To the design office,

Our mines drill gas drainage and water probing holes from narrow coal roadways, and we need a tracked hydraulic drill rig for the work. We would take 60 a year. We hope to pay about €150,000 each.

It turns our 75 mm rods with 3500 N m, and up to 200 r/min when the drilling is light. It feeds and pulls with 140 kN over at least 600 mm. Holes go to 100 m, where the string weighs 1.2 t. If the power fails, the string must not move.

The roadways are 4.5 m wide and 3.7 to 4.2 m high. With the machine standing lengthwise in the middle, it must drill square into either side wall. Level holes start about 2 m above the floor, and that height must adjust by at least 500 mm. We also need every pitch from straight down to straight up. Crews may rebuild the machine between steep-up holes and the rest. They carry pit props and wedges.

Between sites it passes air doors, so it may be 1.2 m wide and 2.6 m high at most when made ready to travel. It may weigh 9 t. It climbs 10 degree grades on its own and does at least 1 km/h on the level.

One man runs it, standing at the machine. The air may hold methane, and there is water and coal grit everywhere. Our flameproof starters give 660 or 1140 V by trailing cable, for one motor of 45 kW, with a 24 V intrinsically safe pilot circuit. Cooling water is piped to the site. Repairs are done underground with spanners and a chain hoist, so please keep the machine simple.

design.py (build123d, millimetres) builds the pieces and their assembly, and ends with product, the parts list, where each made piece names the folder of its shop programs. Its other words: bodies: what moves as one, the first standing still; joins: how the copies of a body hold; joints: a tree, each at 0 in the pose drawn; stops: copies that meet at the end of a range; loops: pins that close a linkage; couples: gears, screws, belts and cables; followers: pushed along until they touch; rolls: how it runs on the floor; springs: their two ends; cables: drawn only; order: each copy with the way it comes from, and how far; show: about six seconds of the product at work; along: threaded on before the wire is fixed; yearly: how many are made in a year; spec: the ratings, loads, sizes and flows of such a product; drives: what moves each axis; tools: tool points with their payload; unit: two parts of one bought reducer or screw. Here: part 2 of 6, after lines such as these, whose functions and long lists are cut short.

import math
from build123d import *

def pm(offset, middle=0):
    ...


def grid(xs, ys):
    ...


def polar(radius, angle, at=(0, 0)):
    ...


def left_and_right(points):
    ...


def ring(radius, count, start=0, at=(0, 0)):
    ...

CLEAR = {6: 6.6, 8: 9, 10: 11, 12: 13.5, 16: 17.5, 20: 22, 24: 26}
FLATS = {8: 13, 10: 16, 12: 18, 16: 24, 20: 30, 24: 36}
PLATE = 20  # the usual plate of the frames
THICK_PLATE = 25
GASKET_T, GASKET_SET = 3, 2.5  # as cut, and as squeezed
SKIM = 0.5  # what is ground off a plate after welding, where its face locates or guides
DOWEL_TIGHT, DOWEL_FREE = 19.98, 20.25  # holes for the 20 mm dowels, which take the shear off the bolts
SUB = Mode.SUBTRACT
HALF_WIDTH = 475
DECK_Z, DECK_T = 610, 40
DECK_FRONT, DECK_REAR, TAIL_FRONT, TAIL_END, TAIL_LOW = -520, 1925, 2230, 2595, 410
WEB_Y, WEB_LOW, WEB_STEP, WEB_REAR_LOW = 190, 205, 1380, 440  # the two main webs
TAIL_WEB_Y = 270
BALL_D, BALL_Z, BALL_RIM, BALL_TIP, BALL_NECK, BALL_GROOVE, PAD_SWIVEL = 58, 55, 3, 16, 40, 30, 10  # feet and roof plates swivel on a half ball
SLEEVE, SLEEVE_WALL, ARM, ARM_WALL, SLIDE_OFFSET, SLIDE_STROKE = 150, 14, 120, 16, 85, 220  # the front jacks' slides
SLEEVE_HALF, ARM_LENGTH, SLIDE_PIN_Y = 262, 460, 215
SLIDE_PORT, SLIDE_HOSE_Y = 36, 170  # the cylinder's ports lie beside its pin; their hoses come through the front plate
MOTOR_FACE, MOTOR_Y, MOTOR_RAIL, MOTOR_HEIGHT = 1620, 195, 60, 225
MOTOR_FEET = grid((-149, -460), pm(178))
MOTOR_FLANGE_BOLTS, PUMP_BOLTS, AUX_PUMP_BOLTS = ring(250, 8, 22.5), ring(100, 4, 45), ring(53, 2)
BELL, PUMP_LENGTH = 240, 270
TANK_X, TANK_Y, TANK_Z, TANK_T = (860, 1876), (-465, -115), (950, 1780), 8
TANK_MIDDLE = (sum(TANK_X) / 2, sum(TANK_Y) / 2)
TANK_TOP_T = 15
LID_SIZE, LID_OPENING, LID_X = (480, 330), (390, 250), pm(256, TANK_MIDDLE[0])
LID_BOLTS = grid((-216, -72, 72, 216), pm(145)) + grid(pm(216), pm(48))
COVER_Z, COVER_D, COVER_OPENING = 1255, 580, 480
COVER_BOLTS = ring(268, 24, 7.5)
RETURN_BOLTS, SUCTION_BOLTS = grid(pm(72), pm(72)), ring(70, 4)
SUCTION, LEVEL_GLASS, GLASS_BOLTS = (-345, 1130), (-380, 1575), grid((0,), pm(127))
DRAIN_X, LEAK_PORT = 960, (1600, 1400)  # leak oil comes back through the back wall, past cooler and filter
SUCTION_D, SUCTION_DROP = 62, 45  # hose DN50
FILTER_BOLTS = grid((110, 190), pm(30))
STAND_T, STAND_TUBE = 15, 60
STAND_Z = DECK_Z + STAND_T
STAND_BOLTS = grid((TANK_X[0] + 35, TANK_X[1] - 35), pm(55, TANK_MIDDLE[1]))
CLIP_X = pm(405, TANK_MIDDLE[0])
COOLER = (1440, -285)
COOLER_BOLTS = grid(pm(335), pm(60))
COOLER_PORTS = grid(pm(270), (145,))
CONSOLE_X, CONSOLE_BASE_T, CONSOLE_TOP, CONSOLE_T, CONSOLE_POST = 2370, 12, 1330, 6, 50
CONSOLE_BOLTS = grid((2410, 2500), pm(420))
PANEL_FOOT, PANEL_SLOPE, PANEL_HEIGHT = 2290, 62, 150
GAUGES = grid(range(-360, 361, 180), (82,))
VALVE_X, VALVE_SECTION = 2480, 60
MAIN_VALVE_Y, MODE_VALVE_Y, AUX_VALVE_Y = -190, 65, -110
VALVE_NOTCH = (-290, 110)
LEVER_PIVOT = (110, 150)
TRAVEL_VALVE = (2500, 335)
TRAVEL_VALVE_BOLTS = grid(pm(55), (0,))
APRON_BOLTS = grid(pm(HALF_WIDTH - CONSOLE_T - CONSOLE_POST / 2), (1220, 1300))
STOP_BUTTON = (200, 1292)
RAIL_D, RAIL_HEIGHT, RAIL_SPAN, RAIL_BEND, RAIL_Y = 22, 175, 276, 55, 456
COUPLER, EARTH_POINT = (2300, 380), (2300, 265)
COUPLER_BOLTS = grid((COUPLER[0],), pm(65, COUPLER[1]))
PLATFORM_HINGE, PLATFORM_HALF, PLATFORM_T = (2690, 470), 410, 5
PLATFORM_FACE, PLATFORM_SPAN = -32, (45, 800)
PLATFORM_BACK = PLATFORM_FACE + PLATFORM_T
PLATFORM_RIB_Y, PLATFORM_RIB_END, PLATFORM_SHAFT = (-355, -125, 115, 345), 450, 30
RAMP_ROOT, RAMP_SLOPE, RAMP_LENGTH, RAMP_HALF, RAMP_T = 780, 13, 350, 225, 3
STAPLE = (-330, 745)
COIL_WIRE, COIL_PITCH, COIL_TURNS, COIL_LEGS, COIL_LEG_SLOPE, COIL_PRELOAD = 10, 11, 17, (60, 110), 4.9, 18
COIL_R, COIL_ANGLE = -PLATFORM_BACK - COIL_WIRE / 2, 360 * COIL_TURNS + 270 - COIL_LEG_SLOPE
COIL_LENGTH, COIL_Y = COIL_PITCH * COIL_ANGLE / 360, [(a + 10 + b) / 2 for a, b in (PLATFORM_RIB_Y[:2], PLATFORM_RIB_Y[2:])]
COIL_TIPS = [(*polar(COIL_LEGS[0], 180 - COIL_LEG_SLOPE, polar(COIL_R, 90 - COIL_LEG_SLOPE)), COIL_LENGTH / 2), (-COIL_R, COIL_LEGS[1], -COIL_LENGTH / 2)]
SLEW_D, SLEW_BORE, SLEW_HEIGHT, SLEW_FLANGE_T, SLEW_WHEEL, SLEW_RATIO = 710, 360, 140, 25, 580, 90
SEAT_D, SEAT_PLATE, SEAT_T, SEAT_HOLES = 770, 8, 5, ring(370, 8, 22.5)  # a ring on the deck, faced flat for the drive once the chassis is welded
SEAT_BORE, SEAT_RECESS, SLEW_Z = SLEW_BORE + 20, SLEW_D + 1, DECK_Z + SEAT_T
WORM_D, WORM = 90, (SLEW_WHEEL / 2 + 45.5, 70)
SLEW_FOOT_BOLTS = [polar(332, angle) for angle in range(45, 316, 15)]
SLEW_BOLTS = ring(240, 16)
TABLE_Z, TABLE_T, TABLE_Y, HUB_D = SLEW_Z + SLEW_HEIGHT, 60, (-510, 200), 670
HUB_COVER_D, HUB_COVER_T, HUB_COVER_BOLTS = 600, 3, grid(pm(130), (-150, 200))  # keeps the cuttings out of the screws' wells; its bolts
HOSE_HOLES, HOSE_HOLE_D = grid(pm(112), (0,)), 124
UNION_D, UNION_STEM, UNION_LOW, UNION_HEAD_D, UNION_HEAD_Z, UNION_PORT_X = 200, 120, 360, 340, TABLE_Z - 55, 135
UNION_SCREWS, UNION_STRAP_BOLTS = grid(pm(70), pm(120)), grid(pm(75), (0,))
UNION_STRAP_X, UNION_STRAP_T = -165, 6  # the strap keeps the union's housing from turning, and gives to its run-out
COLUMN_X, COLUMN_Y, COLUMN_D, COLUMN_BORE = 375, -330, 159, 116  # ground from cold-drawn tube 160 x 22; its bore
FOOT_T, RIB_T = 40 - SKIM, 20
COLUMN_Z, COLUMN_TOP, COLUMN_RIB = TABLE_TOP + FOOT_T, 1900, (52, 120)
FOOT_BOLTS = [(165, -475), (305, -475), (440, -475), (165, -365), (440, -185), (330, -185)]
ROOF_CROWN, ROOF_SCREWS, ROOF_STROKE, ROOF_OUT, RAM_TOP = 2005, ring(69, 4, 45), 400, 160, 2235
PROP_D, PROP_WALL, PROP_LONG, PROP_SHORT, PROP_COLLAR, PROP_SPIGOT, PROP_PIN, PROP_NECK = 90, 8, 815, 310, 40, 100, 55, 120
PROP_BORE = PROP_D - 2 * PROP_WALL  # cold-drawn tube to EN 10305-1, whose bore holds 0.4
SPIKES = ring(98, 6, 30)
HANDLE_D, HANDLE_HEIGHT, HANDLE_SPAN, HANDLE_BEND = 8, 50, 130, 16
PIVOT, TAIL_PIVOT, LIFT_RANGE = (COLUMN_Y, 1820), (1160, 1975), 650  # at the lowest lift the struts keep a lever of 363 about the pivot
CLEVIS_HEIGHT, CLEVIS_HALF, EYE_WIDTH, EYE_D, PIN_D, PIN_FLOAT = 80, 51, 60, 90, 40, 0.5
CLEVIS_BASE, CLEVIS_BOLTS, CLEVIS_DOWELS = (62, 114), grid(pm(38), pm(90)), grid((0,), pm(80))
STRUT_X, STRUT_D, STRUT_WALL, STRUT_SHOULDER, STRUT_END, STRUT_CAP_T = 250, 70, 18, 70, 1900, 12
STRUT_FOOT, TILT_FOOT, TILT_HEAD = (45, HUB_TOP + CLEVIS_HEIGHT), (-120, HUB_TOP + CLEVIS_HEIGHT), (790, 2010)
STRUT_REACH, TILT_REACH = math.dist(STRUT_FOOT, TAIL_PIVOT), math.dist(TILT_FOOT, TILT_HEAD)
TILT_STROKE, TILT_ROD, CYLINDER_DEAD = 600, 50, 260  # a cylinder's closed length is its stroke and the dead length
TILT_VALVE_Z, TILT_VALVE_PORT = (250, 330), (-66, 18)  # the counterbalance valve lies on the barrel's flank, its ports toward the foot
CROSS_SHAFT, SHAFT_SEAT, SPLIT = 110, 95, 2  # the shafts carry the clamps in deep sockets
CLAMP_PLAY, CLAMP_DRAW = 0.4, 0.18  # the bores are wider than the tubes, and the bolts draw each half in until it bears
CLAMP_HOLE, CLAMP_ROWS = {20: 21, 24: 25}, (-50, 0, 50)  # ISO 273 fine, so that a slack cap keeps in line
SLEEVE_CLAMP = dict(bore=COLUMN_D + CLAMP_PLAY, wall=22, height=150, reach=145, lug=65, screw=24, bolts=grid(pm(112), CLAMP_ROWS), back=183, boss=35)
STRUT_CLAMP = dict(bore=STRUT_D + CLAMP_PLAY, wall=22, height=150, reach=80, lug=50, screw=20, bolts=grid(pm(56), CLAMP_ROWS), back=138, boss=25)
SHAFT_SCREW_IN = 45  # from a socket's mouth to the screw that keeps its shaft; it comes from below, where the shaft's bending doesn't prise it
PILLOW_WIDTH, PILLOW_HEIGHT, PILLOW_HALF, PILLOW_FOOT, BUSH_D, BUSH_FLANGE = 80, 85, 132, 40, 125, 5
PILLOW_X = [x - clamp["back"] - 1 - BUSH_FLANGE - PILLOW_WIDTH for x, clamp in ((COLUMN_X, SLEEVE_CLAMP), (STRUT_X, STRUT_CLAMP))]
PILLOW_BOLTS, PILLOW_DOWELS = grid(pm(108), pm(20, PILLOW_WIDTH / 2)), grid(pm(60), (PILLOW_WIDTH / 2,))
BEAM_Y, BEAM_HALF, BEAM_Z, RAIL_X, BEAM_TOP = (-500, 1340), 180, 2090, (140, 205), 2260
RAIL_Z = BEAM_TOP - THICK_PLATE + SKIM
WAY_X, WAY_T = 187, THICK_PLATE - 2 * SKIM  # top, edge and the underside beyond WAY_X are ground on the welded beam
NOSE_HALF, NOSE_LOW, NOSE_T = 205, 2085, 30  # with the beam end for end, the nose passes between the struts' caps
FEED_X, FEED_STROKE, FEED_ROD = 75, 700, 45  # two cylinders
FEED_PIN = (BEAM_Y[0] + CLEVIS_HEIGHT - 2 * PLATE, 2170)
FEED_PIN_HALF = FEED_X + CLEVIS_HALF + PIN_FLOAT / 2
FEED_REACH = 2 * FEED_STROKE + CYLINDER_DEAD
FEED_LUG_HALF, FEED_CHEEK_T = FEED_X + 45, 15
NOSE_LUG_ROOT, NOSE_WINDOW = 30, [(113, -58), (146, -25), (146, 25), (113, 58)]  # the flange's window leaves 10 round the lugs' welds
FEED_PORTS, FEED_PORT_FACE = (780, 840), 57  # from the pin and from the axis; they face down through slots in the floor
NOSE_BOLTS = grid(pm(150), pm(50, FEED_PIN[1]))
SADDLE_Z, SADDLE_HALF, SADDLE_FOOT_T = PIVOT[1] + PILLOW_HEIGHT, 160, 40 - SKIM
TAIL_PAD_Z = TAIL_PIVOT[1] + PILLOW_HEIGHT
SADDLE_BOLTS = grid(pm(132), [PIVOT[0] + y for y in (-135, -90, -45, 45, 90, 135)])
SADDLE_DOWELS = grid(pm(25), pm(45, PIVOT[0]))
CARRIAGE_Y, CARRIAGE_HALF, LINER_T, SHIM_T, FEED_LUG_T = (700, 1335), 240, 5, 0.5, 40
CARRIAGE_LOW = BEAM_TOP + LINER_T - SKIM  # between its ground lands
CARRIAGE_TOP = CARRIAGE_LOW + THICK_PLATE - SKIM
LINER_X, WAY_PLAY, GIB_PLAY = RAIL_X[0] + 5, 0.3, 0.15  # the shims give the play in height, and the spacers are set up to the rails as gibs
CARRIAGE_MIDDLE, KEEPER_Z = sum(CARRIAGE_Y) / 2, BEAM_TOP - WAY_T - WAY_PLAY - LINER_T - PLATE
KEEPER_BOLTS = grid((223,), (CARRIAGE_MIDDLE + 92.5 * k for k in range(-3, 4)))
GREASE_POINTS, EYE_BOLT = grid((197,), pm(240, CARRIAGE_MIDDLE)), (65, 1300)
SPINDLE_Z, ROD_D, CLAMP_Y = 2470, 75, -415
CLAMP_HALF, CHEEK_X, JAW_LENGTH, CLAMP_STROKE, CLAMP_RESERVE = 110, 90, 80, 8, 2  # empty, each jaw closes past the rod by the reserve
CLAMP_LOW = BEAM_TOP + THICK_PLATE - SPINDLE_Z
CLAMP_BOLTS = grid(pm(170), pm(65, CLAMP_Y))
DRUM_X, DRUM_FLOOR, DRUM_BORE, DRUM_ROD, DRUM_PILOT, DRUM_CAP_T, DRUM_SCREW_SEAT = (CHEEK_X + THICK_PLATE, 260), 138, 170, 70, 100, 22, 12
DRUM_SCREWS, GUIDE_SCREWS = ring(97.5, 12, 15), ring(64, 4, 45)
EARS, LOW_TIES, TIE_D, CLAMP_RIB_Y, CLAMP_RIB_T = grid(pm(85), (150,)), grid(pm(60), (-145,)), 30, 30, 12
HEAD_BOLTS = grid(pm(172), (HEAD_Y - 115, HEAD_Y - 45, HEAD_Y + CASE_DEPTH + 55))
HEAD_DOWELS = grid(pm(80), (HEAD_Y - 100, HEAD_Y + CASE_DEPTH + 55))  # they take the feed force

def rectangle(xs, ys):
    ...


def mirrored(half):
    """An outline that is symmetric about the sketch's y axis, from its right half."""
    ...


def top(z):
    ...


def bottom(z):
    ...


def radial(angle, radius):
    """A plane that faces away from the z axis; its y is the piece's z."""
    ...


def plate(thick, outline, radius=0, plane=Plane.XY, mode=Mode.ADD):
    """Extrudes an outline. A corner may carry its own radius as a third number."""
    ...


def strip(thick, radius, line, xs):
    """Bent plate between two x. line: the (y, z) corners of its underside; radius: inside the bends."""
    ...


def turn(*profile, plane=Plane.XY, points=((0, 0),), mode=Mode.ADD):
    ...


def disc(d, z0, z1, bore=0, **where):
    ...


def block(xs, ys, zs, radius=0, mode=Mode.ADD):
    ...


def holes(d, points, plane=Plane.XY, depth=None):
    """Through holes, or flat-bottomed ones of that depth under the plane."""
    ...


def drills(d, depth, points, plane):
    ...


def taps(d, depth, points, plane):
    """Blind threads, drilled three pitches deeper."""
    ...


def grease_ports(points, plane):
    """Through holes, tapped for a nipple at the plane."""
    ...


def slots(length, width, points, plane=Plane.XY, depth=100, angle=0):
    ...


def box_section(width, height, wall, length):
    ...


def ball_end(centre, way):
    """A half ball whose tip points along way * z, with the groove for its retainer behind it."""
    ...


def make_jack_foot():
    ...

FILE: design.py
def make_slide_barrel():
    with BuildPart() as barrel:
        turn((0, 12), (50, 12), (50, 380), (25.1, 380), (25.1, 335), (40, 335), (40, 70), (0, 70))
        disc(44, *pm(SLEEVE / 2 - SLEEVE_WALL), plane=radial(0, 0))
        block(pm(22), (0, SLIDE_PORT + 14), pm(18), 4)  # ports
        holes(20.2, [(0, 0)], radial(0, 0))
    return barrel.part


def make_slide_rod():
    end = TAIL_WEB_Y + SLIDE_PIN_Y
    with BuildPart() as rod:
        turn((0, 75), (39.9, 75), (39.9, 110), (25, 110), (25, end), (0, end))
        holes(16, [(0, 0)], top(end), 30)
    return rod.part


# Motor and pumps, about the motor's flange; z is the shaft, y is up

def make_motor_rail():
    with BuildPart() as rail:
        block(pm(40), pm(MOTOR_RAIL / 2), (-640, -40))
        taps(16, 32, [(0, x) for x, _ in MOTOR_FEET[::2]], radial(90, MOTOR_RAIL / 2))
    return rail.part


def make_motor_stator():
    with BuildPart() as motor:
        turn((60.2, 0), (450, 0), (450, -5), (550, -5), (550, -27), (390, -27), (390, -640), (470, -640), (470, -800), (400, -845), (200, -845), (200, -835), (0, -835),
            (0, -700), (60.2, -700), (60.2, -570), (261, -570), (261, -90), (60.2, -90))
        with BuildSketch(top(-640)):
            with Locations(*(Rot(0, 0, a) * Pos(208, 0) for a in (*range(-30, 61, 10), *range(120, 211, 10)))):
                Rectangle(36, 6)
        extrude(amount=570)
        for x in pm(178):
            block(pm(40, x), (-MOTOR_HEIGHT, 28 - MOTOR_HEIGHT), (-510, -100))
            block(pm(15, 0.75 * x), (-MOTOR_HEIGHT, -130), (-510, -100))
        turn((0, 180), (170, 180), (170, 290), (250, 290), (250, 400), (290, 400), (290, 430), (0, 440), plane=radial(90, 0), points=[(0, -290)])
        disc(80, -290, -100, points=[(0, 345)])  # cable entry
        holes(CLEAR[16], [(y, x) for x, y in MOTOR_FEET], radial(270, MOTOR_HEIGHT), 28)
        holes(18.5, MOTOR_FLANGE_BOLTS, depth=27)  # IEC 60072-1 FF500
    return motor.part


def make_motor_rotor():
    with BuildPart() as rotor:
        turn((0, -699), (60, -699), (60, -560), (260, -560), (260, -100), (60, -100), (60, 0.5), (60.02, 0.5), (60.02, 140), (0, 140))
        block(pm(9), (23, 34), (45, 140))  # key 18 x 11
    return rotor.part


def make_bell_housing():
    with BuildPart() as bell:
        turn((450.1, -5), (550, -5), (550, 20), (430, 20), (300, 130), (270, BELL), (160.05, BELL), (160.05, BELL - 28), (240, BELL - 28), (275, 120), (410, 1),
            (450.1, 1))
        holes(CLEAR[16], MOTOR_FLANGE_BOLTS)
        holes(16, PUMP_BOLTS, top(BELL), 28)
    return bell.part


def make_coupling():  # both hubs and the spider are drawn as one
    with BuildPart() as coupling:
        turn((60, 40), (115, 40), (115, 115), (135, 115), (135, 175), (100, 175), (100, 208), (40, 208), (40, 142), (60, 142))
        block(pm(9), (0, 34.3), (40, 142), mode=SUB)
        block(pm(6.02), (0, 23.3), (142, 208), mode=SUB)
    return coupling.part


def make_pump_housing():
    with BuildPart() as pump:
        block(pm(92), pm(92), (0, 22), 18)
        turn((0, -9), (160, -9), (160, 95), (210, 125), (210, 200), (0, 200))
        block(pm(105), pm(100), (200, PUMP_LENGTH), 25)
        block(pm(40), (90, 150), (130, 250), 8)  # load-sensing regulator
        disc(80, -125, 125, plane=radial(0, 0), points=[(0, 228)])  # suction and pressure flanges
        turn((0, -9), (40.2, -9), (40.2, 100), (131, 100), (131, 190), (0, 190), mode=SUB)
        holes(CLEAR[16], PUMP_BOLTS, top(22), 22)
        holes(10, AUX_PUMP_BOLTS, top(PUMP_LENGTH), 22)
    return pump.part


def make_pump_shaft():
    with BuildPart() as shaft:
        turn((0, -90), (40.02, -90), (40.02, 101), (130, 101), (130, 189), (0, 189))
        block(pm(6), (15, 23), (-90, -30))  # key 12 x 8
    return shaft.part


def make_auxiliary_pump():
    with BuildPart() as pump:
        block(pm(66), pm(48), (0, 15), 20)
        block(pm(40), pm(52), (15, 115), 22)
        holes(CLEAR[10], AUX_PUMP_BOLTS)
    return pump.part


# Tank

def make_tank_trough():
    half, height = (TANK_X[1] - TANK_X[0]) / 2, TANK_Z[1] - TANK_Z[0]
    suction = (TANK_MIDDLE[1] - SUCTION[0], SUCTION[1] - TANK_Z[0])
    with BuildPart() as trough:
        strip(TANK_T, 12, [(-half, height), (-half, 0), (half, 0), (half, height)], pm((TANK_Y[1] - TANK_Y[0]) / 2 - TANK_T))
        holes(100, [(-suction[0], suction[1])], radial(270, half), TANK_T)
        holes(25, [(0, TANK_MIDDLE[0] - DRAIN_X)], top(TANK_T), TANK_T)
        holes(CLEAR[12], [(TANK_MIDDLE[1] - LEVEL_GLASS[0], LEVEL_GLASS[1] + z - TANK_Z[0]) for _, z in GLASS_BOLTS], radial(90, half), TANK_T)
    return trough.part


def tank_wall():
    (x0, x1), (z0, z1) = TANK_X, TANK_Z
    plate(TANK_T, [(x0, z1), (x0, z0, 20), (x1, z0, 20), (x1, z1)])


def make_tank_back_wall():
    with BuildPart() as wall:
        tank_wall()
        holes(25, [LEAK_PORT])
    return wall.part


def make_tank_cover_wall():
    with BuildPart() as wall:
        tank_wall()
        holes(COVER_OPENING - 20, [(TANK_MIDDLE[0], COVER_Z)])  # leaves a land for the ring's inner weld
    return wall.part


def make_tank_baffle():
    with BuildPart() as baffle:
        plate(TANK_T, rectangle((TANK_Y[0] + TANK_T, TANK_Y[1] - TANK_T), (TANK_Z[0] + TANK_T, 1500)))
        holes(70, grid(pm(100, TANK_MIDDLE[1]), (1040, 1300)))
        block(pm(30, TANK_MIDDLE[1]), pm(25, TANK_Z[0] + TANK_T), (0, TANK_T), 10, SUB)  # lets the last oil run to the drain
    return baffle.part


def make_tank_top():
    with BuildPart() as frame:
        plate(TANK_TOP_T, rectangle(TANK_X, TANK_Y))
        for x in LID_X:
            block(pm(LID_OPENING[0] / 2, x), pm(LID_OPENING[1] / 2, TANK_MIDDLE[1]), (0, TANK_TOP_T), 30, SUB)
            holes(8, [(x + u, TANK_MIDDLE[1] + v) for u, v in LID_BOLTS])
    return frame.part


def lid(thick):
    plate(thick, rectangle(pm(LID_SIZE[0] / 2), pm(LID_SIZE[1] / 2)), 10)
    holes(CLEAR[8], LID_BOLTS)


def make_lid_gasket():
    with BuildPart() as gasket:
        lid(GASKET_T)
        block(pm(LID_OPENING[0] / 2), pm(LID_OPENING[1] / 2), (0, GASKET_T), 30, SUB)
    return gasket.part


def make_filter_lid():
    with BuildPart() as cover:
        lid(10)
        holes(132, [(0, 0)])
        holes(10, RETURN_BOLTS)
    return cover.part


def make_breather_lid():
    with BuildPart() as cover:
        lid(10)
        holes(20, [(20, 0)])
    return cover.part


def make_cover_ring():
    with BuildPart() as flange:
        disc(COVER_D, 0, THICK_PLATE, COVER_OPENING)
        holes(10, COVER_BOLTS)
    return flange.part


def make_cover_gasket():
    with BuildPart() as gasket:
        disc(COVER_D, 0, GASKET_T, COVER_OPENING)
        holes(CLEAR[10], COVER_BOLTS)
    return gasket.part


def make_tank_cover():
    with BuildPart() as cover:
        disc(COVER_D, 0, TANK_T)
        holes(CLEAR[10], COVER_BOLTS)
    return cover.part


def make_suction_ring():
    with BuildPart() as flange:
        disc(180, 0, THICK_PLATE, 100)
        taps(10, 15, SUCTION_BOLTS, top(THICK_PLATE))
    return flange.part


def make_tank_boss():
    with BuildPart() as boss:
        disc(50, 0, PLATE, 20)
    return boss.part


def make_tank_clip():
    with BuildPart() as clip:
        plate(10, rectangle(pm(55), (-40, 90)), 10)
        holes(CLEAR[12], [(0, 0)])
    return clip.part


def make_filter_bracket():
    with BuildPart() as bracket:
        strip(10, 15, [(-225, 0), (0, 0), (0, 130)], pm(65))
        holes(CLEAR[10], [(y, -x) for x, y in FILTER_BOLTS])
    return bracket.part


def make_filter_rib():
    with BuildPart() as rib:
        plate(10, [(10, 30), (30, 10), (215, 10), (215, 22), (22, 120), (10, 120)])
    return rib.part


def make_return_filter():
    with BuildPart() as unit:
        block(pm(92), pm(92), (0, 16), 14)
        turn((0, -380), (120, -380), (130, 0), (140, 16), (140, 172), (170, 172), (170, 192), (130, 196), (130, 202), (0, 202))
        turn((0, -112), (100, -112), (100, -92), (76, -92), (76, 92), (124, 92), (124, 116), (60, 116), (60, 150), (0, 150), plane=radial(0, 0), points=[(0, 104)])
        disc(16, 192, 202, points=ring(75, 4, 45))
        block(pm(50), pm(9), (202, 214), 8)  # grip of the filling cap
        disc(14, 116, 124, plane=radial(0, 0), points=ring(47, 6, at=(0, 104)))
        holes(CLEAR[10], RETURN_BOLTS)
    return unit.part


def make_breather():
    with BuildPart() as unit:
        turn((0, -10), (20, -10), (20, 0), (120, 0), (120, 16), (90, 16), (90, 36), (140, 36), (140, 96), (128, 106), (0, 106))
        for angle in range(0, 360, 30):
            plate(-4, rectangle(pm(6), (46, 86)), 5, radial(angle, 70), SUB)  # vents
    return unit.part


def make_suction_filter():
    with BuildPart() as unit:
        turn((0, -170), (96, -170), (96, 0), (175, 0), (175, 14), (110, 14), (110, 90), (120, 90), (120, 108), (40, 108), (40, 124), (0, 124))
        disc(SUCTION_D, 0, 100, plane=radial(-SUCTION_DROP, 0), points=[(0, 55)])
        disc(28, 55, 100, points=[polar(80, -SUCTION_DROP)])  # branch to the auxiliary pump
        disc(14, 108, 116, points=ring(46, 6))
        holes(CLEAR[10], SUCTION_BOLTS)
    return unit.part


def make_pressure_filter():
    with BuildPart() as unit:
        block((55, 225), pm(70), (-180, 0), 6)
        turn((0, -450), (80, -450), (120, -420), (120, -180), (0, -180), points=[(120, 0)])
        turn((0, 70), (100, 70), (100, 95), (56, 95), (56, 150), (0, 150), plane=radial(270, 0), points=[(112, -85)])
        disc(16, 95, 105, plane=radial(270, 0), points=ring(39, 4, 45, (112, -85)))
        disc(20, 0, 8, plane=radial(0, 225), points=grid(pm(35), (-60, -130)))
        holes(10, FILTER_BOLTS, depth=24)
    return unit.part


def make_level_glass():
    with BuildPart() as glass:
        block(pm(20), pm(150), (0, 22), 15)
        disc(12, -22, 0, 6, points=GLASS_BOLTS)  # hollow bolts, through which the oil comes in
    return glass.part


def make_stand_base():
    with BuildPart() as base:
        plate(STAND_T, rectangle((TANK_X[0] - 10, TANK_X[1] + 10), (TANK_Y[0] - 10, TANK_Y[1] + 10)), 10)
        holes(CLEAR[16], STAND_BOLTS)
        holes(12, [(COOLER[0] + x, COOLER[1] + y) for x, y in COOLER_BOLTS])
    return base.part


def make_stand_leg():
    with BuildPart() as leg:
        box_section(STAND_TUBE, STAND_TUBE, 6, TANK_Z[0] - STAND_TUBE - STAND_Z)
        holes(9, [(0, 70)], radial(90, STAND_TUBE / 2), 7)  # vent
    return leg.part


def make_stand_rail():
    with BuildPart() as rail:
        box_section(STAND_TUBE, STAND_TUBE, 6, TANK_X[1] - TANK_X[0])
        holes(20.25, [(0, x - TANK_X[0]) for x in CLIP_X], radial(0, 0))
    return rail.part


def make_rail_sleeve():  # takes the clip bolt's squeeze
    with BuildPart() as sleeve:
        disc(20, 0, STAND_TUBE, 14)
    return sleeve.part


def make_stand_sill():
    with BuildPart() as sill:
        box_section(STAND_TUBE, 40, 6, TANK_X[1] - TANK_X[0] - 2 * STAND_TUBE)
    return sill.part


def make_oil_cooler():
    with BuildPart() as cooler:
        block(pm(310), pm(95), (0, 230), 8)
        block(pm(355), pm(85), (0, 12), 10)
        holes(CLEAR[12], COOLER_BOLTS)
        holes(20, COOLER_PORTS, radial(270, 95), 20)
    return cooler.part


def make_water_valve():
    with BuildPart() as valve:
        turn((0, -16), (20, -16), (20, 0), (44, 0), (44, 12), (62, 20), (62, 50), (44, 58), (44, 72), (26, 72), (26, 50), (0, 50))
        block(pm(10), (28, 48), (25, 45))
        block(pm(40), (44, 50), (25, 45), 2)
    return valve.part


# Console

def make_console_base():
    with BuildPart() as base:
        plate(CONSOLE_BASE_T, rectangle((CONSOLE_X, TAIL_END), pm(HALF_WIDTH)))
        holes(CLEAR[16], CONSOLE_BOLTS)
        holes(10, [(VALVE_X + x, AUX_VALVE_Y + y) for x, y in valve_bolts(8)])
    return base.part


def make_console_side():
    low = DECK_Z + CONSOLE_BASE_T
    with BuildPart() as wall:
        plate(CONSOLE_T, [(CONSOLE_X, low), (TAIL_END, low), (TAIL_END, CONSOLE_TOP), (TAIL_FRONT, CONSOLE_TOP), (TAIL_FRONT, 1100, 90), (CONSOLE_X, 1100, 15)])
    return wall.part


def make_console_post():
    low = DECK_Z + CONSOLE_BASE_T
    with BuildPart() as post:
        box_section(CONSOLE_POST, CONSOLE_POST, 8, CONSOLE_TOP - CONSOLE_T - low)
        holes(8, [(0, z - low) for _, z in APRON_BOLTS[:2]], radial(0, CONSOLE_POST / 2), 9)
    return post.part


def panel_plane():
    """The gauge panel's face, in the desk's coordinates."""
    face = Plane((0, 0, 0), x_dir=(1, 0, 0), z_dir=(0, *polar(1, 90 + PANEL_SLOPE)))
    return face.offset(CONSOLE_T)


def make_console_desk():
    depth = TAIL_END - PANEL_FOOT
    with BuildPart() as desk:  # x runs across the rig, y forward from the panel's foot
        strip(CONSOLE_T, 10, [(-depth, 0), (0, 0), polar(PANEL_HEIGHT, PANEL_SLOPE)], pm(HALF_WIDTH - CONSOLE_T))
        block(VALVE_NOTCH, (-depth, 60 - depth), (0, CONSOLE_T), mode=SUB)
        holes(CLEAR[16], GAUGES, panel_plane(), CONSOLE_T)
        holes(82, [(TRAVEL_VALVE[1], PANEL_FOOT - TRAVEL_VALVE[0])])
        holes(CLEAR[8], [(TRAVEL_VALVE[1] + y, PANEL_FOOT - TRAVEL_VALVE[0] - x) for x, y in TRAVEL_VALVE_BOLTS])
    return desk.part


def make_console_shelf():
    with BuildPart() as shelf:
        plate(10, rectangle(pm(60, VALVE_X), pm(HALF_WIDTH - CONSOLE_T)))
        holes(CLEAR[10], [(VALVE_X + x, middle + y) for middle, count in ((MAIN_VALVE_Y, 3), (MODE_VALVE_Y, 1)) for x, y in valve_bolts(count)])
    return shelf.part


def make_console_apron():
    (y0, y1), half = VALVE_NOTCH, HALF_WIDTH - CONSOLE_T
    with BuildPart() as apron:
        plate(CONSOLE_T, [(-half, 1195), (half, 1195), (half, CONSOLE_TOP), (y1, CONSOLE_TOP), (y1, 1262, 8), (y0, 1262, 8), (y0, CONSOLE_TOP), (-half, CONSOLE_TOP)])
        holes(CLEAR[8], APRON_BOLTS)
        holes(22.3, [STOP_BUTTON])  # IEC 60947-5-1, 22 mm
    return apron.part


def bow(d, height, span, radius):
    with BuildLine(Plane.XZ) as line:
        FilletPolyline((-span / 2, 0), (-span / 2, height), (span / 2, height), (span / 2, 0), radius=radius)
    with BuildSketch(Plane((-span / 2, 0, 0))) as section:
        Circle(d / 2)
    sweep(section.sketch, line.line)


def make_grab_rail():
    with BuildPart() as rail:
        bow(RAIL_D, RAIL_HEIGHT, RAIL_SPAN, RAIL_BEND)
    return rail.part


def make_gauge():
    with BuildPart() as gauge:
        turn((0, -34), (16, -34), (16, 0), (96, 0), (96, 22), (90, 26), (66, 26), (66, 23), (68, 23), (68, 18), (0, 18))
    return gauge.part


def make_gauge_dial():
    with BuildPart() as dial:
        disc(68, 18, 23)
    return dial.part


def valve_bolts(sections):
    return grid((0,), pm(sections * VALVE_SECTION / 2 + 22))


def valve_sections(sections):
    return [VALVE_SECTION * (k - (sections - 1) / 2) for k in range(sections)]


def make_valve_bank(sections):
    x, z = LEVER_PIVOT
    with BuildPart() as bank:
        block(pm(55), pm(sections * VALVE_SECTION / 2 + 40), (0, 40), 6)
        for y in valve_sections(sections):
            block((-60, 58), pm(VALVE_SECTION / 2 - 1, y), (10, 132), 4)
            disc(34, 0, 40, plane=radial(180, 60), points=[(-y, 105)])  # centring spring
            block((58, x + 28), pm(24, y), (88, z + 18), 5)
            block(pm(24, x), pm(9.2, y), (z - 16, z + 18), mode=SUB)
        holes(10, valve_bolts(sections), bottom(0), 22)
    return bank.part


def make_lever(length):
    with BuildPart() as lever:
        disc(30, -9, 9, plane=radial(90, 0))
        turn((0, 0), (10, 0), (10, length - 50), (18, length - 46), (22, length - 6), (14, length), (0, length))
    return lever.part


def make_auxiliary_valve():
    with BuildPart() as bank:
        block(pm(45), pm(8 * VALVE_SECTION / 2 + 40), (0, 15), 6)
        for y in valve_sections(8):
            block((-45, 70), pm(VALVE_SECTION / 2 - 1, y), (15, 120), 4)
        turn((0, 120), (10, 120), (10, 250), (22, 255), (22, 285), (0, 290), points=grid((52,), valve_sections(8)))  # levers
        holes(CLEAR[10], valve_bolts(8))
    return bank.part


def make_travel_valve():
    with BuildPart() as valve:
        block(pm(70), pm(48), (0, 12), 12)
        disc(80, -90, 0)
        block(pm(32), pm(44), (12, 45), 8)
        for y in pm(22):
            block(pm(24), pm(9.2, y), (14, 45), mode=SUB)
        holes(CLEAR[8], TRAVEL_VALVE_BOLTS)
    return valve.part


def make_stop_button():
    with BuildPart() as button:
        turn((0, -60), (22, -60), (22, 0), (30, 0), (30, 12), (22, 12), (22, 20), (40, 20), (40, 30), (30, 36), (0, 36))
    return button.part


def make_supply_coupler():
    with BuildPart() as box:
        block(pm(50), pm(85), (0, 12), 12)
        block(pm(50), pm(45), (12, 150), 15)
        turn((0, 45), (70, 45), (70, 85), (50, 85), (50, 60), (0, 60), plane=radial(90, 0), points=[(0, 95)])
        holes(CLEAR[12], [(x - COUPLER[0], y - COUPLER[1]) for x, y in COUPLER_BOLTS])
    return box.part


def make_earth_lug():
    with BuildPart() as lug:
        disc(24, 0, 2, 13)
        block((-22, -9), pm(5), (0, 2))
        disc(9, 20, 40, plane=radial(180, 0), points=[(0, 5)])
    return lug.part


# Folding platform

def make_platform_plate():
    with BuildPart() as tread:
        plate(PLATFORM_T, rectangle(pm(PLATFORM_HALF), PLATFORM_SPAN), 15)
        slots(50, 12, grid(pm(255), range(490, 731, 34)))
        block(pm(22, STAPLE[0]), pm(9, STAPLE[1]), (0, PLATFORM_T), 3, SUB)
        for y, z in ((-60, 540), (285, 110)):
            block(pm(25, y), pm(30, z), (0, PLATFORM_T), 8, SUB)  # hand holds
    return tread.part


def make_platform_rib():
    with BuildPart() as rib:
        plate(10, [(PLATFORM_FACE, -52), (15, -52, 10), (35, -20, 30), (35, 40, 30), (10, PLATFORM_RIB_END), (PLATFORM_BACK, PLATFORM_RIB_END), (PLATFORM_BACK, 30),
            (PLATFORM_FACE, 24)])
        holes(PLATFORM_SHAFT + 0.4, [(0, 0)])
    return rib.part


def make_platform_tie():
    with BuildPart() as tie:
        block(pm(17.5), pm(5), (PLATFORM_RIB_Y[0], -PLATFORM_RIB_Y[0]))
    return tie.part


def make_ramp_stringer():
    tip = polar(RAMP_LENGTH, RAMP_SLOPE)
    with BuildPart() as stringer:
        plate(8, [(0, 0), (0, -45), (tip[0], tip[1] - 20, 5), tip])
    return stringer.part


def make_ramp_plate():
    with BuildPart() as ramp:
        plate(RAMP_T, rectangle((10, RAMP_LENGTH), pm(RAMP_HALF + 8)), 8)
        slots(55, 14, grid(range(60, 290, 72), range(-175, 176, 50)))
    return ramp.part


def make_ramp_foot():
    with BuildPart() as foot:
        turn((0, 0), (18, 0), (18, 24), (40, 24), (44, 28), (44, 42), (36, 48), (0, 48))
    return foot.part


def make_platform_shelf():
    with BuildPart() as shelf:
        plate(10, [(0, -70), (140, -70, 15), (140, 70, 15), (0, 70)])
        holes(14, grid((35, 110), pm(45)))
    return shelf.part


def make_platform_lug():
    with BuildPart() as lug:
        root = TAIL_END - PLATFORM_HINGE[0]
        plate(PLATE, [(root, -45), (32, -30, 28), (32, 30, 28), (root, 45)])
        holes(PLATFORM_SHAFT + 0.4, [(0, 0)])
    return lug.part


def make_platform_stop():
    with BuildPart() as stop:
        block(pm(30), pm(20), (PLATFORM_RIB_Y[0] + 1, -PLATFORM_RIB_Y[0] - 1))
    return stop.part


def make_platform_shaft():
    half = PLATE + 1.25 - PLATFORM_RIB_Y[0]
    with BuildPart() as shaft:
        disc(PLATFORM_SHAFT, -half, half)
        for end in (top(half), bottom(-half)):
            taps(20, 32, [(0, 0)], end)
    return shaft.part


def make_platform_spring():
    """Its coils are drawn as the tube that they fill"""
    with BuildPart() as spring:
        disc(2 * COIL_R + COIL_WIRE, *pm((COIL_LENGTH + COIL_WIRE) / 2 + 0.2), 2 * COIL_R - COIL_WIRE)
        for tip, length, angle in zip(COIL_TIPS, COIL_LEGS, (-COIL_LEG_SLOPE, 270)):
            disc(COIL_WIRE, 0, length - 1, plane=Plane(tip, z_dir=(*polar(1, angle), 0)))
    return spring.part


def make_staple():
    stop = PLATFORM_HINGE[0] + PLATFORM_FACE - TAIL_END - CONSOLE_T
    with BuildPart() as staple:
        plate(10, mirrored([(35, 0), (35, stop), (19, stop), (19, stop + 36, 10)]))
        holes(12.5, [(0, stop + PLATFORM_T + 6.2)])
    return staple.part


def make_lock_pin():
    with BuildPart() as pin:
        turn((0, -45), (8, -45), (12, -40), (12, 0), (12, 60), (24, 60), (26, 61), (26, 72), (22, 75), (0, 75))
    return pin.part


# Slewing drive, about the top of its seat

def make_slew_seat():
    with BuildPart() as seat:
        turn((SEAT_BORE, 0), (SEAT_D, 0), (SEAT_D, SEAT_PLATE), (SEAT_RECESS, SEAT_PLATE), (SEAT_RECESS, SEAT_T), (SEAT_BORE, SEAT_T))
        holes(CLEAR[20], SLEW_FOOT_BOLTS)
        holes(9, SEAT_HOLES)
    return seat.part


def make_slew_housing():
    with BuildPart() as housing:
        turn((SLEW_BORE, 0), (SLEW_D, 0), (SLEW_D, SLEW_FLANGE_T), (620, SLEW_FLANGE_T), (620, 125), (SLEW_BORE, 125))
        turn((0, -400), (96, -400), (104, -390), (104, -225), (124, -225), (124, -150), (112, -140), (112, 190), (124, 200), (124, 262), (96, 266), (90, 285), (0, 285),
            plane=Plane.XZ, points=[WORM])
        block(pm(35, WORM[0] + 40), (250, 340), pm(35, WORM[1]), 6)  # ports of the orbit motor
        disc(12, 260, 274, plane=Plane.XZ, points=ring(55, 8, 22.5, WORM))  # screws of the worm's bearing cover
        turn((0, 30), (SLEW_WHEEL + 0.2, 30), (SLEW_WHEEL + 0.2, 110.1), (SLEW_WHEEL - 19.8, 110.1), (SLEW_WHEEL - 19.8, SLEW_HEIGHT), (0, SLEW_HEIGHT), mode=SUB)
        disc(WORM_D + 0.2, -190.1, 190.1, plane=Plane.XZ, points=[WORM], mode=SUB)
        block((SLEW_WHEEL / 2 - 20, WORM[0]), pm(80), pm(35, WORM[1]), mode=SUB)
        holes(CLEAR[20], SLEW_FOOT_BOLTS)
    return housing.part


def make_slew_ring():
    with BuildPart() as wheel:
        turn((380, 30.05), (SLEW_WHEEL, 30.05), (SLEW_WHEEL, 110), (SLEW_WHEEL - 20, 110), (SLEW_WHEEL - 20, SLEW_HEIGHT), (380, SLEW_HEIGHT))
        holes(20, SLEW_BOLTS, top(SLEW_HEIGHT), 45)
    return wheel.part


def make_slew_worm():
    with BuildPart() as worm:
        half = [(0, 190), (WORM_D, 190), (WORM_D, 160), (60, 160), (60, 80), (WORM_D, 70)]
        turn(*half, *((d, -z) for d, z in reversed(half)))
    return worm.part


def make_union_housing():
    bore, floor, end = UNION_STEM + 0.1, UNION_LOW + 19.9, UNION_HEAD_Z - 1
    with BuildPart() as housing:
        turn((0, UNION_LOW), (UNION_D, UNION_LOW), (UNION_D, end), (bore, end), (bore, floor), (0, floor))
        block((70, UNION_PORT_X), pm(115), (400, 465), 3)  # ports
        holes(12, UNION_STRAP_BOLTS, bottom(UNION_LOW), 24)
    return housing.part


def make_union_rotor():
    with BuildPart() as rotor:
        disc(UNION_STEM, UNION_LOW + 20, UNION_HEAD_Z)
        disc(UNION_HEAD_D, UNION_HEAD_Z, TABLE_Z)  # its ports open upward, under the turntable's holes
        holes(CLEAR[12], UNION_SCREWS)
    return rotor.part


def make_union_strap():
    """Upside down, with y toward the front"""
    with BuildPart() as strap:
        strip(UNION_STRAP_T, 10, [(-95, 0), (-UNION_STRAP_X, 0), (-UNION_STRAP_X, UNION_LOW - WEB_LOW)], pm(50))
        holes(CLEAR[12], [(y, -x) for x, y in UNION_STRAP_BOLTS])
    return strap.part


# Turntable and columns

def clevis_holes(pattern):
    return [(x + u, y + v) for x, y in (*grid(pm(STRUT_X), STRUT_FOOT[:1]), (0, TILT_FOOT[0])) for u, v in pattern]

def make_table():
    with BuildPart() as table:
        plate(TABLE_T, rectangle(pm(HALF_WIDTH), TABLE_Y))
        disc(HUB_D, 0, TABLE_T)
        holes(HOSE_HOLE_D, HOSE_HOLES)
        holes(CLEAR[20], SLEW_BOLTS)
        taps(24, 38, left_and_right(FOOT_BOLTS), top(TABLE_T))
        taps(20, 36, clevis_holes(CLEVIS_BOLTS), top(TABLE_T))
        drills(DOWEL_TIGHT, 28, clevis_holes(CLEVIS_DOWELS), top(TABLE_T))
        taps(12, 28, UNION_SCREWS, bottom(0))
    return table.part


def make_hub_plate():
    with BuildPart() as hub:
        disc(HUB_D, 0, THICK_PLATE)
        holes(HOSE_HOLE_D, HOSE_HOLES)
        holes(34, SLEW_BOLTS)
        holes(CLEAR[20], clevis_holes(CLEVIS_BOLTS))
        holes(DOWEL_FREE, clevis_holes(CLEVIS_DOWELS))
        holes(8, HUB_COVER_BOLTS)
    return hub.part


def make_hub_cover():
    with BuildPart() as cover:
        disc(HUB_COVER_D, 0, HUB_COVER_T)
        for x, y in clevis_holes([(0, 0)]):
            block(pm(CLEVIS_BASE[0] + 3, x), pm(CLEVIS_BASE[1] + 3, y), (0, HUB_COVER_T), 15, SUB)
        holes(HOSE_HOLE_D, HOSE_HOLES)
        holes(CLEAR[8], HUB_COVER_BOLTS)
    return cover.part


def make_column_foot():
    with BuildPart() as foot:
        plate(FOOT_T, rectangle((130, HALF_WIDTH), (TABLE_Y[0], -100)))
        holes(HUB_D + 4, [(0, 0)])
        holes(CLEAR[24], FOOT_BOLTS)
    return foot.part


def make_left_column_foot():
    with BuildPart() as foot:
        add(mirror(make_column_foot(), Plane.YZ, mode=Mode.PRIVATE))
    return foot.part


def make_column():
    with BuildPart() as column:
        disc(COLUMN_D, 0, COLUMN_TOP - COLUMN_Z, COLUMN_BORE)
        taps(10, 20, ROOF_SCREWS, top(COLUMN_TOP - COLUMN_Z))
        holes(36, [(0, 50)], radial(180, COLUMN_D / 2), 35)  # for the roof cylinder's hoses, on the side that the feed doesn't strain
    return column.part


def make_column_rib():
    width, height = COLUMN_RIB
    with BuildPart() as rib:
        plate(RIB_T, [(0, 0), (width, 0), (width, 20), (14, height), (0, height)])
    return rib.part


def make_column_collar():
    with BuildPart() as collar:
        disc(195, 0, 15, COLUMN_D + 0.3)
    return collar.part


def make_roof_barrel():
    floor, gland = 1400, 1400 + ROOF_STROKE + 50
    with BuildPart() as barrel:
        turn((0, floor - 30), (114, floor - 30), (114, COLUMN_TOP), (165, COLUMN_TOP), (165, ROOF_CROWN - 3), (159, ROOF_CROWN), (88.1, ROOF_CROWN), (88.1, gland),
            (100, gland), (100, floor), (0, floor))
        turn((0, 77), (36, 77), (36, 93), (20, 93), (20, 101), (0, 101), plane=radial(270, 0), points=[(0, ROOF_CROWN - 35)])  # holding valve
        holes(CLEAR[10], ROOF_SCREWS, top(ROOF_CROWN), ROOF_CROWN - COLUMN_TOP)
    return barrel.part


def make_roof_ram():
    low, socket = 1400 + ROOF_OUT, RAM_TOP - PROP_SPIGOT - 5
    with BuildPart() as ram:
        turn((0, low), (99.9, low), (99.9, low + 50), (88, low + 50), (88, RAM_TOP), (PROP_BORE, RAM_TOP), (PROP_BORE, socket), (0, socket))
        holes(CLEAR[12], [(0, RAM_TOP - PROP_PIN)], radial(0, 0))
    return ram.part


def prop_tube(length):
    disc(PROP_D, 0, length, PROP_BORE)
    holes(CLEAR[12], [(0, length - PROP_PIN), (0, length / 2)], radial(0, 0))


def make_long_prop():
    with BuildPart() as tube:
        prop_tube(PROP_LONG)
    return tube.part


def make_short_prop():
    with BuildPart() as tube:
        prop_tube(PROP_SHORT)
    return tube.part


def prop_plug(*upper):
    plug = PROP_BORE - 0.8
    turn((0, -PROP_SPIGOT), (plug - 8, -PROP_SPIGOT), (plug, 8 - PROP_SPIGOT), (plug, 0), (96, 0), (98, 1), (98, PROP_COLLAR - 1), (96, PROP_COLLAR), *upper)
    holes(CLEAR[12], [(0, -PROP_PIN)], radial(0, 0))


def make_prop_spigot():
    end = PROP_COLLAR + 30
    with BuildPart() as spigot:
        prop_plug((PROP_BORE - 0.6, PROP_COLLAR), (PROP_BORE - 0.6, end - 2), (PROP_BORE - 4, end), (0, end))
    return spigot.part


def make_prop_head():
    end = PROP_NECK - BALL_RIM - BALL_GROOVE
    with BuildPart() as head:
        prop_plug((66, PROP_COLLAR), (66, end - 10), (BALL_D, end), (0, end))
        ball_end(PROP_NECK, 1)
    return head.part


def make_prop_plate():
    with BuildPart() as pad:
        add(make_jack_foot())
        holes(12, SPIKES)
    return pad.part


def make_spike():
    with BuildPart() as spike:
        plate(8, ring(FLATS[16] / math.sqrt(3), 6))
        turn((0, -14), (12, -14), (12, 8), (22, 8), (3, 22), (0, 22))
    return spike.part


def make_handle():
    with BuildPart() as handle:
        bow(HANDLE_D, HANDLE_HEIGHT, HANDLE_SPAN, HANDLE_BEND)
    return handle.part


# Linkage

def make_clevis_base():
    with BuildPart() as base:
        plate(PLATE, rectangle(*map(pm, CLEVIS_BASE)), 15)
        holes(CLEAR[20], CLEVIS_BOLTS)
        holes(DOWEL_FREE, CLEVIS_DOWELS)
    return base.part


def make_clevis_lug():
    with BuildPart() as lug:
        plate(PLATE, mirrored([(55, PLATE - CLEVIS_HEIGHT), (42, EYE_D / 2, 42)]))
        holes(PIN_D + 0.3, [(0, 0)])
    return lug.part


def make_nose_lug():
    with BuildPart() as lug:
        plate(PLATE, mirrored([(NOSE_LUG_ROOT, PLATE - CLEVIS_HEIGHT), (48, EYE_D / 2, 38)]))
        holes(PIN_D + 0.3, [(0, 0)])
    return lug.part


def make_clevis_pin():
    shank, end = PIN_D - 0.05, -2 * CLEVIS_HALF - PIN_FLOAT
    with BuildPart() as pin:
        turn((0, end), (shank - 3, end), (shank, end + 2), (shank, 0), (52, 0), (52, 7), (50, 8), (0, 8))
        taps(16, 28, [(0, 0)], bottom(end))
    return pin.part


def make_pin_washer():
    with BuildPart() as washer:
        disc(55, 0, 6, CLEAR[16])
    return washer.part


def cylinder_barrel(stroke, rod):
    """Bore 80, along z from the pin"""
    turn((0, 60), (92, 60), (100, 64), (100, stroke + 190), (rod + 0.1, stroke + 190), (rod + 0.1, stroke + 135), (80, stroke + 135), (80, 85), (0, 85))
    block(pm(EYE_WIDTH / 2), pm(32), (20, 62))
    disc(EYE_D, *pm(EYE_WIDTH / 2), PIN_D + 0.05, plane=Plane.YZ)


def make_tilt_barrel():
    ports = (100, TILT_STROKE + 120)
    with BuildPart() as barrel:
        cylinder_barrel(TILT_STROKE, TILT_ROD)
        disc(28, 45, 62, plane=radial(180, 0), points=grid((0,), ports))  # ports
        block((-80, -41), pm(30), TILT_VALVE_Z, 3)
        disc(10, *ports, points=[(-56, 0)])  # pipes from the valve to both ports
    return barrel.part


def piston_rod(stroke, rod, reach, *end):
    low = reach - stroke - CYLINDER_DEAD + 85
    turn((0, low), (79.9, low), (79.9, low + 50), (rod, low + 50), *end)


def make_tilt_rod():
    with BuildPart() as rod:
        piston_rod(TILT_STROKE, TILT_ROD, TILT_REACH, (TILT_ROD, TILT_REACH - 30), (0, TILT_REACH - 30))
        disc(EYE_D, *pm(EYE_WIDTH / 2), PIN_D + 0.05, plane=Plane.YZ, points=[(0, TILT_REACH)])
    return rod.part


def make_strut():
    start = STRUT_SHOULDER + STRUT_CAP_T
    with BuildPart() as strut:
        disc(STRUT_D, 0, STRUT_END - start, STRUT_D - 2 * STRUT_WALL)
        holes(CLEAR[12], grid((0,), (z - start for z in (1070, 1120, 1345))), radial(0, 0))
    return strut.part


def make_strut_cap():
    with BuildPart() as cap:
        disc(STRUT_D + 12, 0, STRUT_CAP_T)
    return cap.part


def make_strut_eye():
    with BuildPart() as eye:
        plate(EYE_WIDTH, mirrored([(42, -EYE_D / 2, 38), (42, 25, 20), (25, STRUT_SHOULDER)]))
        holes(PIN_D + 0.1, [(0, 0)])
    return eye.part


def clamp_bolts(size):
    return [(y, z + size["height"] / 2) for y, z in size["bolts"]]


def clamp_half(size, way):
    """The half toward way * x; the bore's axis is z."""
    disc(size["bore"] + 2 * size["wall"], 0, size["height"])
    block(sorted((0, way * (SPLIT + size["lug"]))), pm(size["reach"]), (0, size["height"]))
    if way < 0:
        boss = CROSS_SHAFT / 2 + size["boss"]
        plate(size["height"], [(0, -boss), (0, boss), (-size["back"], boss, 6), (-size["back"], -boss, 6)])
    block(sorted((way * SPLIT, -way * size["reach"])), pm(size["reach"]), (0, size["height"]), mode=SUB)
    holes(size["bore"], [(-way * CLAMP_DRAW, 0)])
    if way < 0:
        taps(size["screw"], size["screw"] + 12, clamp_bolts(size), radial(0, -SPLIT))
        holes(CROSS_SHAFT, [(0, size["height"] / 2)], radial(180, size["back"]), SHAFT_SEAT)
        holes(CLEAR[12], [(SHAFT_SCREW_IN - size["back"], 0)], bottom(0), size["height"] / 2)
    else:
        holes(CLAMP_HOLE[size["screw"]], clamp_bolts(size), radial(0, 0))


def make_sleeve_body():
    with BuildPart() as half:
        clamp_half(SLEEVE_CLAMP, -1)
    return half.part


def make_sleeve_cap():
    with BuildPart() as half:
        clamp_half(SLEEVE_CLAMP, 1)
    return half.part


def make_strut_clamp():
    with BuildPart() as half:
        clamp_half(STRUT_CLAMP, -1)
    return half.part


def make_strut_clamp_cap():
    with BuildPart() as half:
        clamp_half(STRUT_CLAMP, 1)
    return half.part


def cross_shaft(half):
    d = CROSS_SHAFT - 0.06
    turn((0, -half), (d - 4, -half), (d, 2 - half), (d, half - 2), (d - 4, half), (0, half))
    taps(12, 24, grid((0,), pm(half - SHAFT_SEAT + SHAFT_SCREW_IN)), radial(270, CROSS_SHAFT / 2))


def make_pitch_shaft():
    with BuildPart() as shaft:
        cross_shaft(COLUMN_X - SLEEVE_CLAMP["back"] + SHAFT_SEAT)
    return shaft.part


def make_tail_shaft():
    with BuildPart() as shaft:
        cross_shaft(STRUT_X - STRUT_CLAMP["back"] + SHAFT_SEAT)
    return shaft.part


def make_pillow_block():
    under = PILLOW_HEIGHT - PILLOW_FOOT
    with BuildPart() as pillow:
        plate(PILLOW_WIDTH, mirrored([(PILLOW_HEIGHT, -PILLOW_HEIGHT, 78), (PILLOW_HEIGHT, under, 6), (PILLOW_HALF, under), (PILLOW_HALF, PILLOW_HEIGHT)]))
        holes(BUSH_D, [(0, 0)])
        holes(CLEAR[20], PILLOW_BOLTS, radial(90, 0))
        drills(DOWEL_TIGHT, 22, PILLOW_DOWELS, radial(90, PILLOW_HEIGHT))
    return pillow.part


def make_pivot_bush():
    """Pressed in, its bore closes by 0.06 and leaves the ground shaft 0.2 of play."""
    bore, seat, end = CROSS_SHAFT + 0.2, BUSH_D + 0.06, PILLOW_WIDTH + BUSH_FLANGE
    with BuildPart() as bush:
        turn((bore, 0), (seat - 2, 0), (seat, 2), (seat, PILLOW_WIDTH), (BUSH_D + 15, PILLOW_WIDTH), (BUSH_D + 15, end), (bore + 2, end), (bore, end - 1))
    return bush.part


# Feed beam

def pillow_holes(k, pattern=PILLOW_BOLTS):
    return [(way * (PILLOW_X[k] + x), (PIVOT, TAIL_PIVOT)[k][0] + y) for way in (-1, 1) for y, x in pattern]


def both_ways_round(points):
    """For steep holes upward the beam is bolted on end for end."""
    return [*points, *((x, sum(BEAM_Y) - y) for x, y in points)]


def make_beam_floor():
    tilt_bolts, tilt_dowels = ([(x, TILT_HEAD[0] + y) for x, y in pattern] for pattern in (CLEVIS_BOLTS, CLEVIS_DOWELS))
    with BuildPart() as floor:
        plate(PLATE, rectangle(pm(BEAM_HALF), BEAM_Y))
        holes(20, both_ways_round(SADDLE_BOLTS + pillow_holes(1) + tilt_bolts))
        holes(DOWEL_FREE, both_ways_round(SADDLE_DOWELS + pillow_holes(1, PILLOW_DOWELS)))
        holes(DOWEL_TIGHT, both_ways_round(tilt_dowels))
        slots(110, 44, grid(pm(FEED_X), (FEED_PIN[0] + sum(FEED_PORTS) / 2,)), angle=90)  # for the feed cylinders' adaptors
        slots(120, 50, grid((0,), (-110, 520, 1000)), angle=90)  # cuttings drain here
    return floor.part


def make_beam_web():
    with BuildPart() as web:
        plate(PLATE, rectangle(BEAM_Y, (BEAM_Z + PLATE, RAIL_Z)))
    return web.part


def make_beam_rail():
    with BuildPart() as rail:
        plate(BEAM_TOP - RAIL_Z, rectangle(RAIL_X, BEAM_Y))
        block((WAY_X, RAIL_X[1]), BEAM_Y, (0, SKIM), mode=SUB)
        holes(16, [(x, y) for x, y in CLAMP_BOLTS if x > 0])
    return rail.part


def make_left_beam_rail():
    with BuildPart() as rail:
        add(mirror(make_beam_rail(), Plane.YZ, mode=Mode.PRIVATE))
    return rail.part


def make_beam_cover():
    with BuildPart() as cover:
        plate(6, rectangle(pm(RAIL_X[0]), (-300, 320)))
    return cover.part


def make_beam_strap():
    with BuildPart() as strap:
        plate(15, rectangle(pm(RAIL_X[0]), (345, 435)))
    return strap.part


def make_beam_end():
    with BuildPart() as end:
        plate(PLATE, rectangle(pm(RAIL_X[1]), (BEAM_Z, BEAM_TOP)))
        slots(2 * FEED_X + 100, 100, [(0, FEED_PIN[1])])  # for the spanner
    return end.part


def make_beam_flange():
    with BuildPart() as flange:
        plate(PLATE, rectangle(pm(NOSE_HALF), (NOSE_LOW, BEAM_TOP)), 10)
        plate(PLATE, mirrored([(x, FEED_PIN[1] + z) for x, z in NOSE_WINDOW]), 5, mode=SUB)
        holes(20, NOSE_BOLTS)
    return flange.part


def make_nose_plate():
    with BuildPart() as nose:
        plate(NOSE_T, rectangle(pm(NOSE_HALF), (NOSE_LOW, BEAM_TOP)), 10)
        holes(CLEAR[20], NOSE_BOLTS)
    return nose.part


def make_saddle_foot():
    with BuildPart() as foot:
        plate(SADDLE_FOOT_T, rectangle(pm(PILLOW_X[0] + PILLOW_WIDTH + 2), pm(PILLOW_HALF, PIVOT[0])), 8)
        holes(20, pillow_holes(0))
        holes(DOWEL_FREE, pillow_holes(0, PILLOW_DOWELS))
    return foot.part


def make_saddle_cheek():
    low, high = SADDLE_Z + SADDLE_FOOT_T, BEAM_Z - THICK_PLATE
    with BuildPart() as cheek:
        plate(PLATE, mirrored([(PILLOW_HALF - 5, low), (SADDLE_HALF - 5, high)]))
        slots(60, 30, [(40, high - 50)], angle=90)
    return cheek.part


def make_saddle_web():
    with BuildPart() as web:
        plate(PLATE, rectangle(pm(BEAM_HALF - PLATE), (SADDLE_Z + SADDLE_FOOT_T, BEAM_Z - THICK_PLATE)))
    return web.part


def make_saddle_top():
    with BuildPart() as seat:
        plate(THICK_PLATE, rectangle(pm(BEAM_HALF + 15), pm(SADDLE_HALF, PIVOT[0])), 8)
        holes(CLEAR[20], SADDLE_BOLTS)
        holes(DOWEL_TIGHT, SADDLE_DOWELS)
    return seat.part


def make_tail_pad():
    with BuildPart() as pad:
        plate(BEAM_Z - TAIL_PAD_Z, rectangle(pm(PILLOW_X[1] + PILLOW_WIDTH + 2), pm(PILLOW_HALF, TAIL_PIVOT[0])), 8)
        holes(CLEAR[20], pillow_holes(1))
        holes(DOWEL_FREE, pillow_holes(1, PILLOW_DOWELS))
    return pad.part


def make_feed_pin():
    with BuildPart() as pin:
        disc(PIN_D, *pm(FEED_PIN_HALF))
        for end in (top(FEED_PIN_HALF), bottom(-FEED_PIN_HALF)):
            taps(16, 28, [(0, 0)], end)
    return pin.part


def make_feed_barrel():
    with BuildPart() as barrel:
        cylinder_barrel(FEED_STROKE, FEED_ROD)
        block((-22, 36), (41, FEED_PORT_FACE), pm(50, sum(FEED_PORTS) / 2), 4)
        disc(14, 90, FEED_PORTS[0], points=[polar(55, 60)])  # pipe from the cap end
        holes(20, grid((0,), FEED_PORTS), radial(90, FEED_PORT_FACE), 14)
    return barrel.part


def make_feed_adaptor():
    with BuildPart() as adaptor:
        turn((12, -12), (20, -12), (20, 54), (12, 54))
        plate(12, ring(27 / math.sqrt(3), 6), plane=top(24))
        disc(25, 0, 24)
        holes(12, [(0, 0)])
    return adaptor.part


def make_feed_rod():
    end = FEED_REACH + FEED_LUG_T + 34
    with BuildPart() as rod:
        piston_rod(FEED_STROKE, FEED_ROD, FEED_REACH, (FEED_ROD, FEED_REACH), (36, FEED_REACH), (36, end), (0, end))
    return rod.part


def make_rod_nut():
    with BuildPart() as nut:
        plate(29, ring(55 / math.sqrt(3), 6))
        holes(36, [(0, 0)])
    return nut.part


# Carriage

def make_carriage_plate():
    height = CARRIAGE_TOP - CARRIAGE_LOW
    with BuildPart() as carriage:
        plate(height, rectangle(pm(CARRIAGE_HALF), CARRIAGE_Y), 10)
        for way in (-1, 1):
            block(sorted((way * (LINER_X - 1), way * CARRIAGE_HALF)), CARRIAGE_Y, (0, SKIM), mode=SUB)
        holes(CLEAR[16], left_and_right(KEEPER_BOLTS))
        holes(20, [*HEAD_BOLTS, EYE_BOLT])
        holes(DOWEL_TIGHT, HEAD_DOWELS)
        grease_ports(left_and_right(GREASE_POINTS), top(height))
    return carriage.part


def make_feed_lug():
    with BuildPart() as lug:
        plate(FEED_LUG_T, mirrored([(FEED_LUG_HALF, FEED_PIN[1] - 45, 30), (FEED_LUG_HALF, CARRIAGE_LOW)]))
        holes(37, grid(pm(FEED_X), FEED_PIN[1:]))
    return lug.part


def make_feed_cheek():
    high, low, ahead, behind = CARRIAGE_LOW, FEED_PIN[1] - 15, -55, FEED_LUG_T + 75
    with BuildPart() as cheek:
        plate(FEED_CHEEK_T, [(ahead, high), (ahead, high - 20), (0, low), (FEED_LUG_T, low), (behind, high - 20), (behind, high)])
    return cheek.part


def guide_strip(thick, inner, hole=CLEAR[16]):
    plate(thick, rectangle((inner, CARRIAGE_HALF), CARRIAGE_Y))
    holes(hole, KEEPER_BOLTS)


def lining(inner):
    guide_strip(LINER_T, inner)
    slots(150, 6, [(x, y + math.copysign(45, CARRIAGE_MIDDLE - y)) for x, y in GREASE_POINTS], angle=90)  # they spread the grease


def make_liner():
    with BuildPart() as liner:
        lining(LINER_X)
    return liner.part


def make_keeper_liner():
    with BuildPart() as liner:
        lining(WAY_X + 1)
    return liner.part


def make_guide_spacer():
    with BuildPart() as spacer:
        guide_strip(WAY_T, RAIL_X[1] + GIB_PLAY)
    return spacer.part


def make_guide_shim():
    with BuildPart() as shim:
        guide_strip(WAY_PLAY, RAIL_X[1] + 1)
    return shim.part


def make_keeper():
    with BuildPart() as keeper:
        guide_strip(PLATE, WAY_X + 1, 16)
        grease_ports([(x, -y) for x, y in GREASE_POINTS], bottom(0))
    return keeper.part


# Rod clamp

def make_clamp_base():
    with BuildPart() as base:
        plate(THICK_PLATE, rectangle(pm(RAIL_X[1]), pm(CLAMP_HALF, CLAMP_Y)), 12)
        holes(CLEAR[16], CLAMP_BOLTS)
        slots(120, 50, [(0, CLAMP_Y)])  # cuttings drain here
    return base.part


def make_clamp_cheek():
    with BuildPart() as cheek:
        plate(THICK_PLATE, mirrored([(CLAMP_HALF - 8, CLAMP_LOW), (CLAMP_HALF + 4, CLAMP_HALF + 4, 100)]))
        holes(DRUM_PILOT + 0.4, [(0, 0)])
        holes(12, DRUM_SCREWS)
    return cheek.part


def make_clamp_wall():
    x, z = EARS[1]
    with BuildPart() as wall:
        plate(THICK_PLATE, mirrored([(CHEEK_X, CLAMP_LOW), (CHEEK_X, z - 34), (x + 30, z - 24, 15), (x + 30, z + 30, 26), (x - 30, z + 30, 26), (x - 45, z - 45, 15)]))
        holes(DRUM_PILOT + 0.4, [(0, 0)])
        holes(10, GUIDE_SCREWS)
        holes(TIE_D + 0.3, EARS + LOW_TIES)
    return wall.part


def make_clamp_tie():
    with BuildPart() as tie:
        disc(TIE_D, *pm(JAW_LENGTH / 2 + 0.5 + THICK_PLATE + 12))
    return tie.part
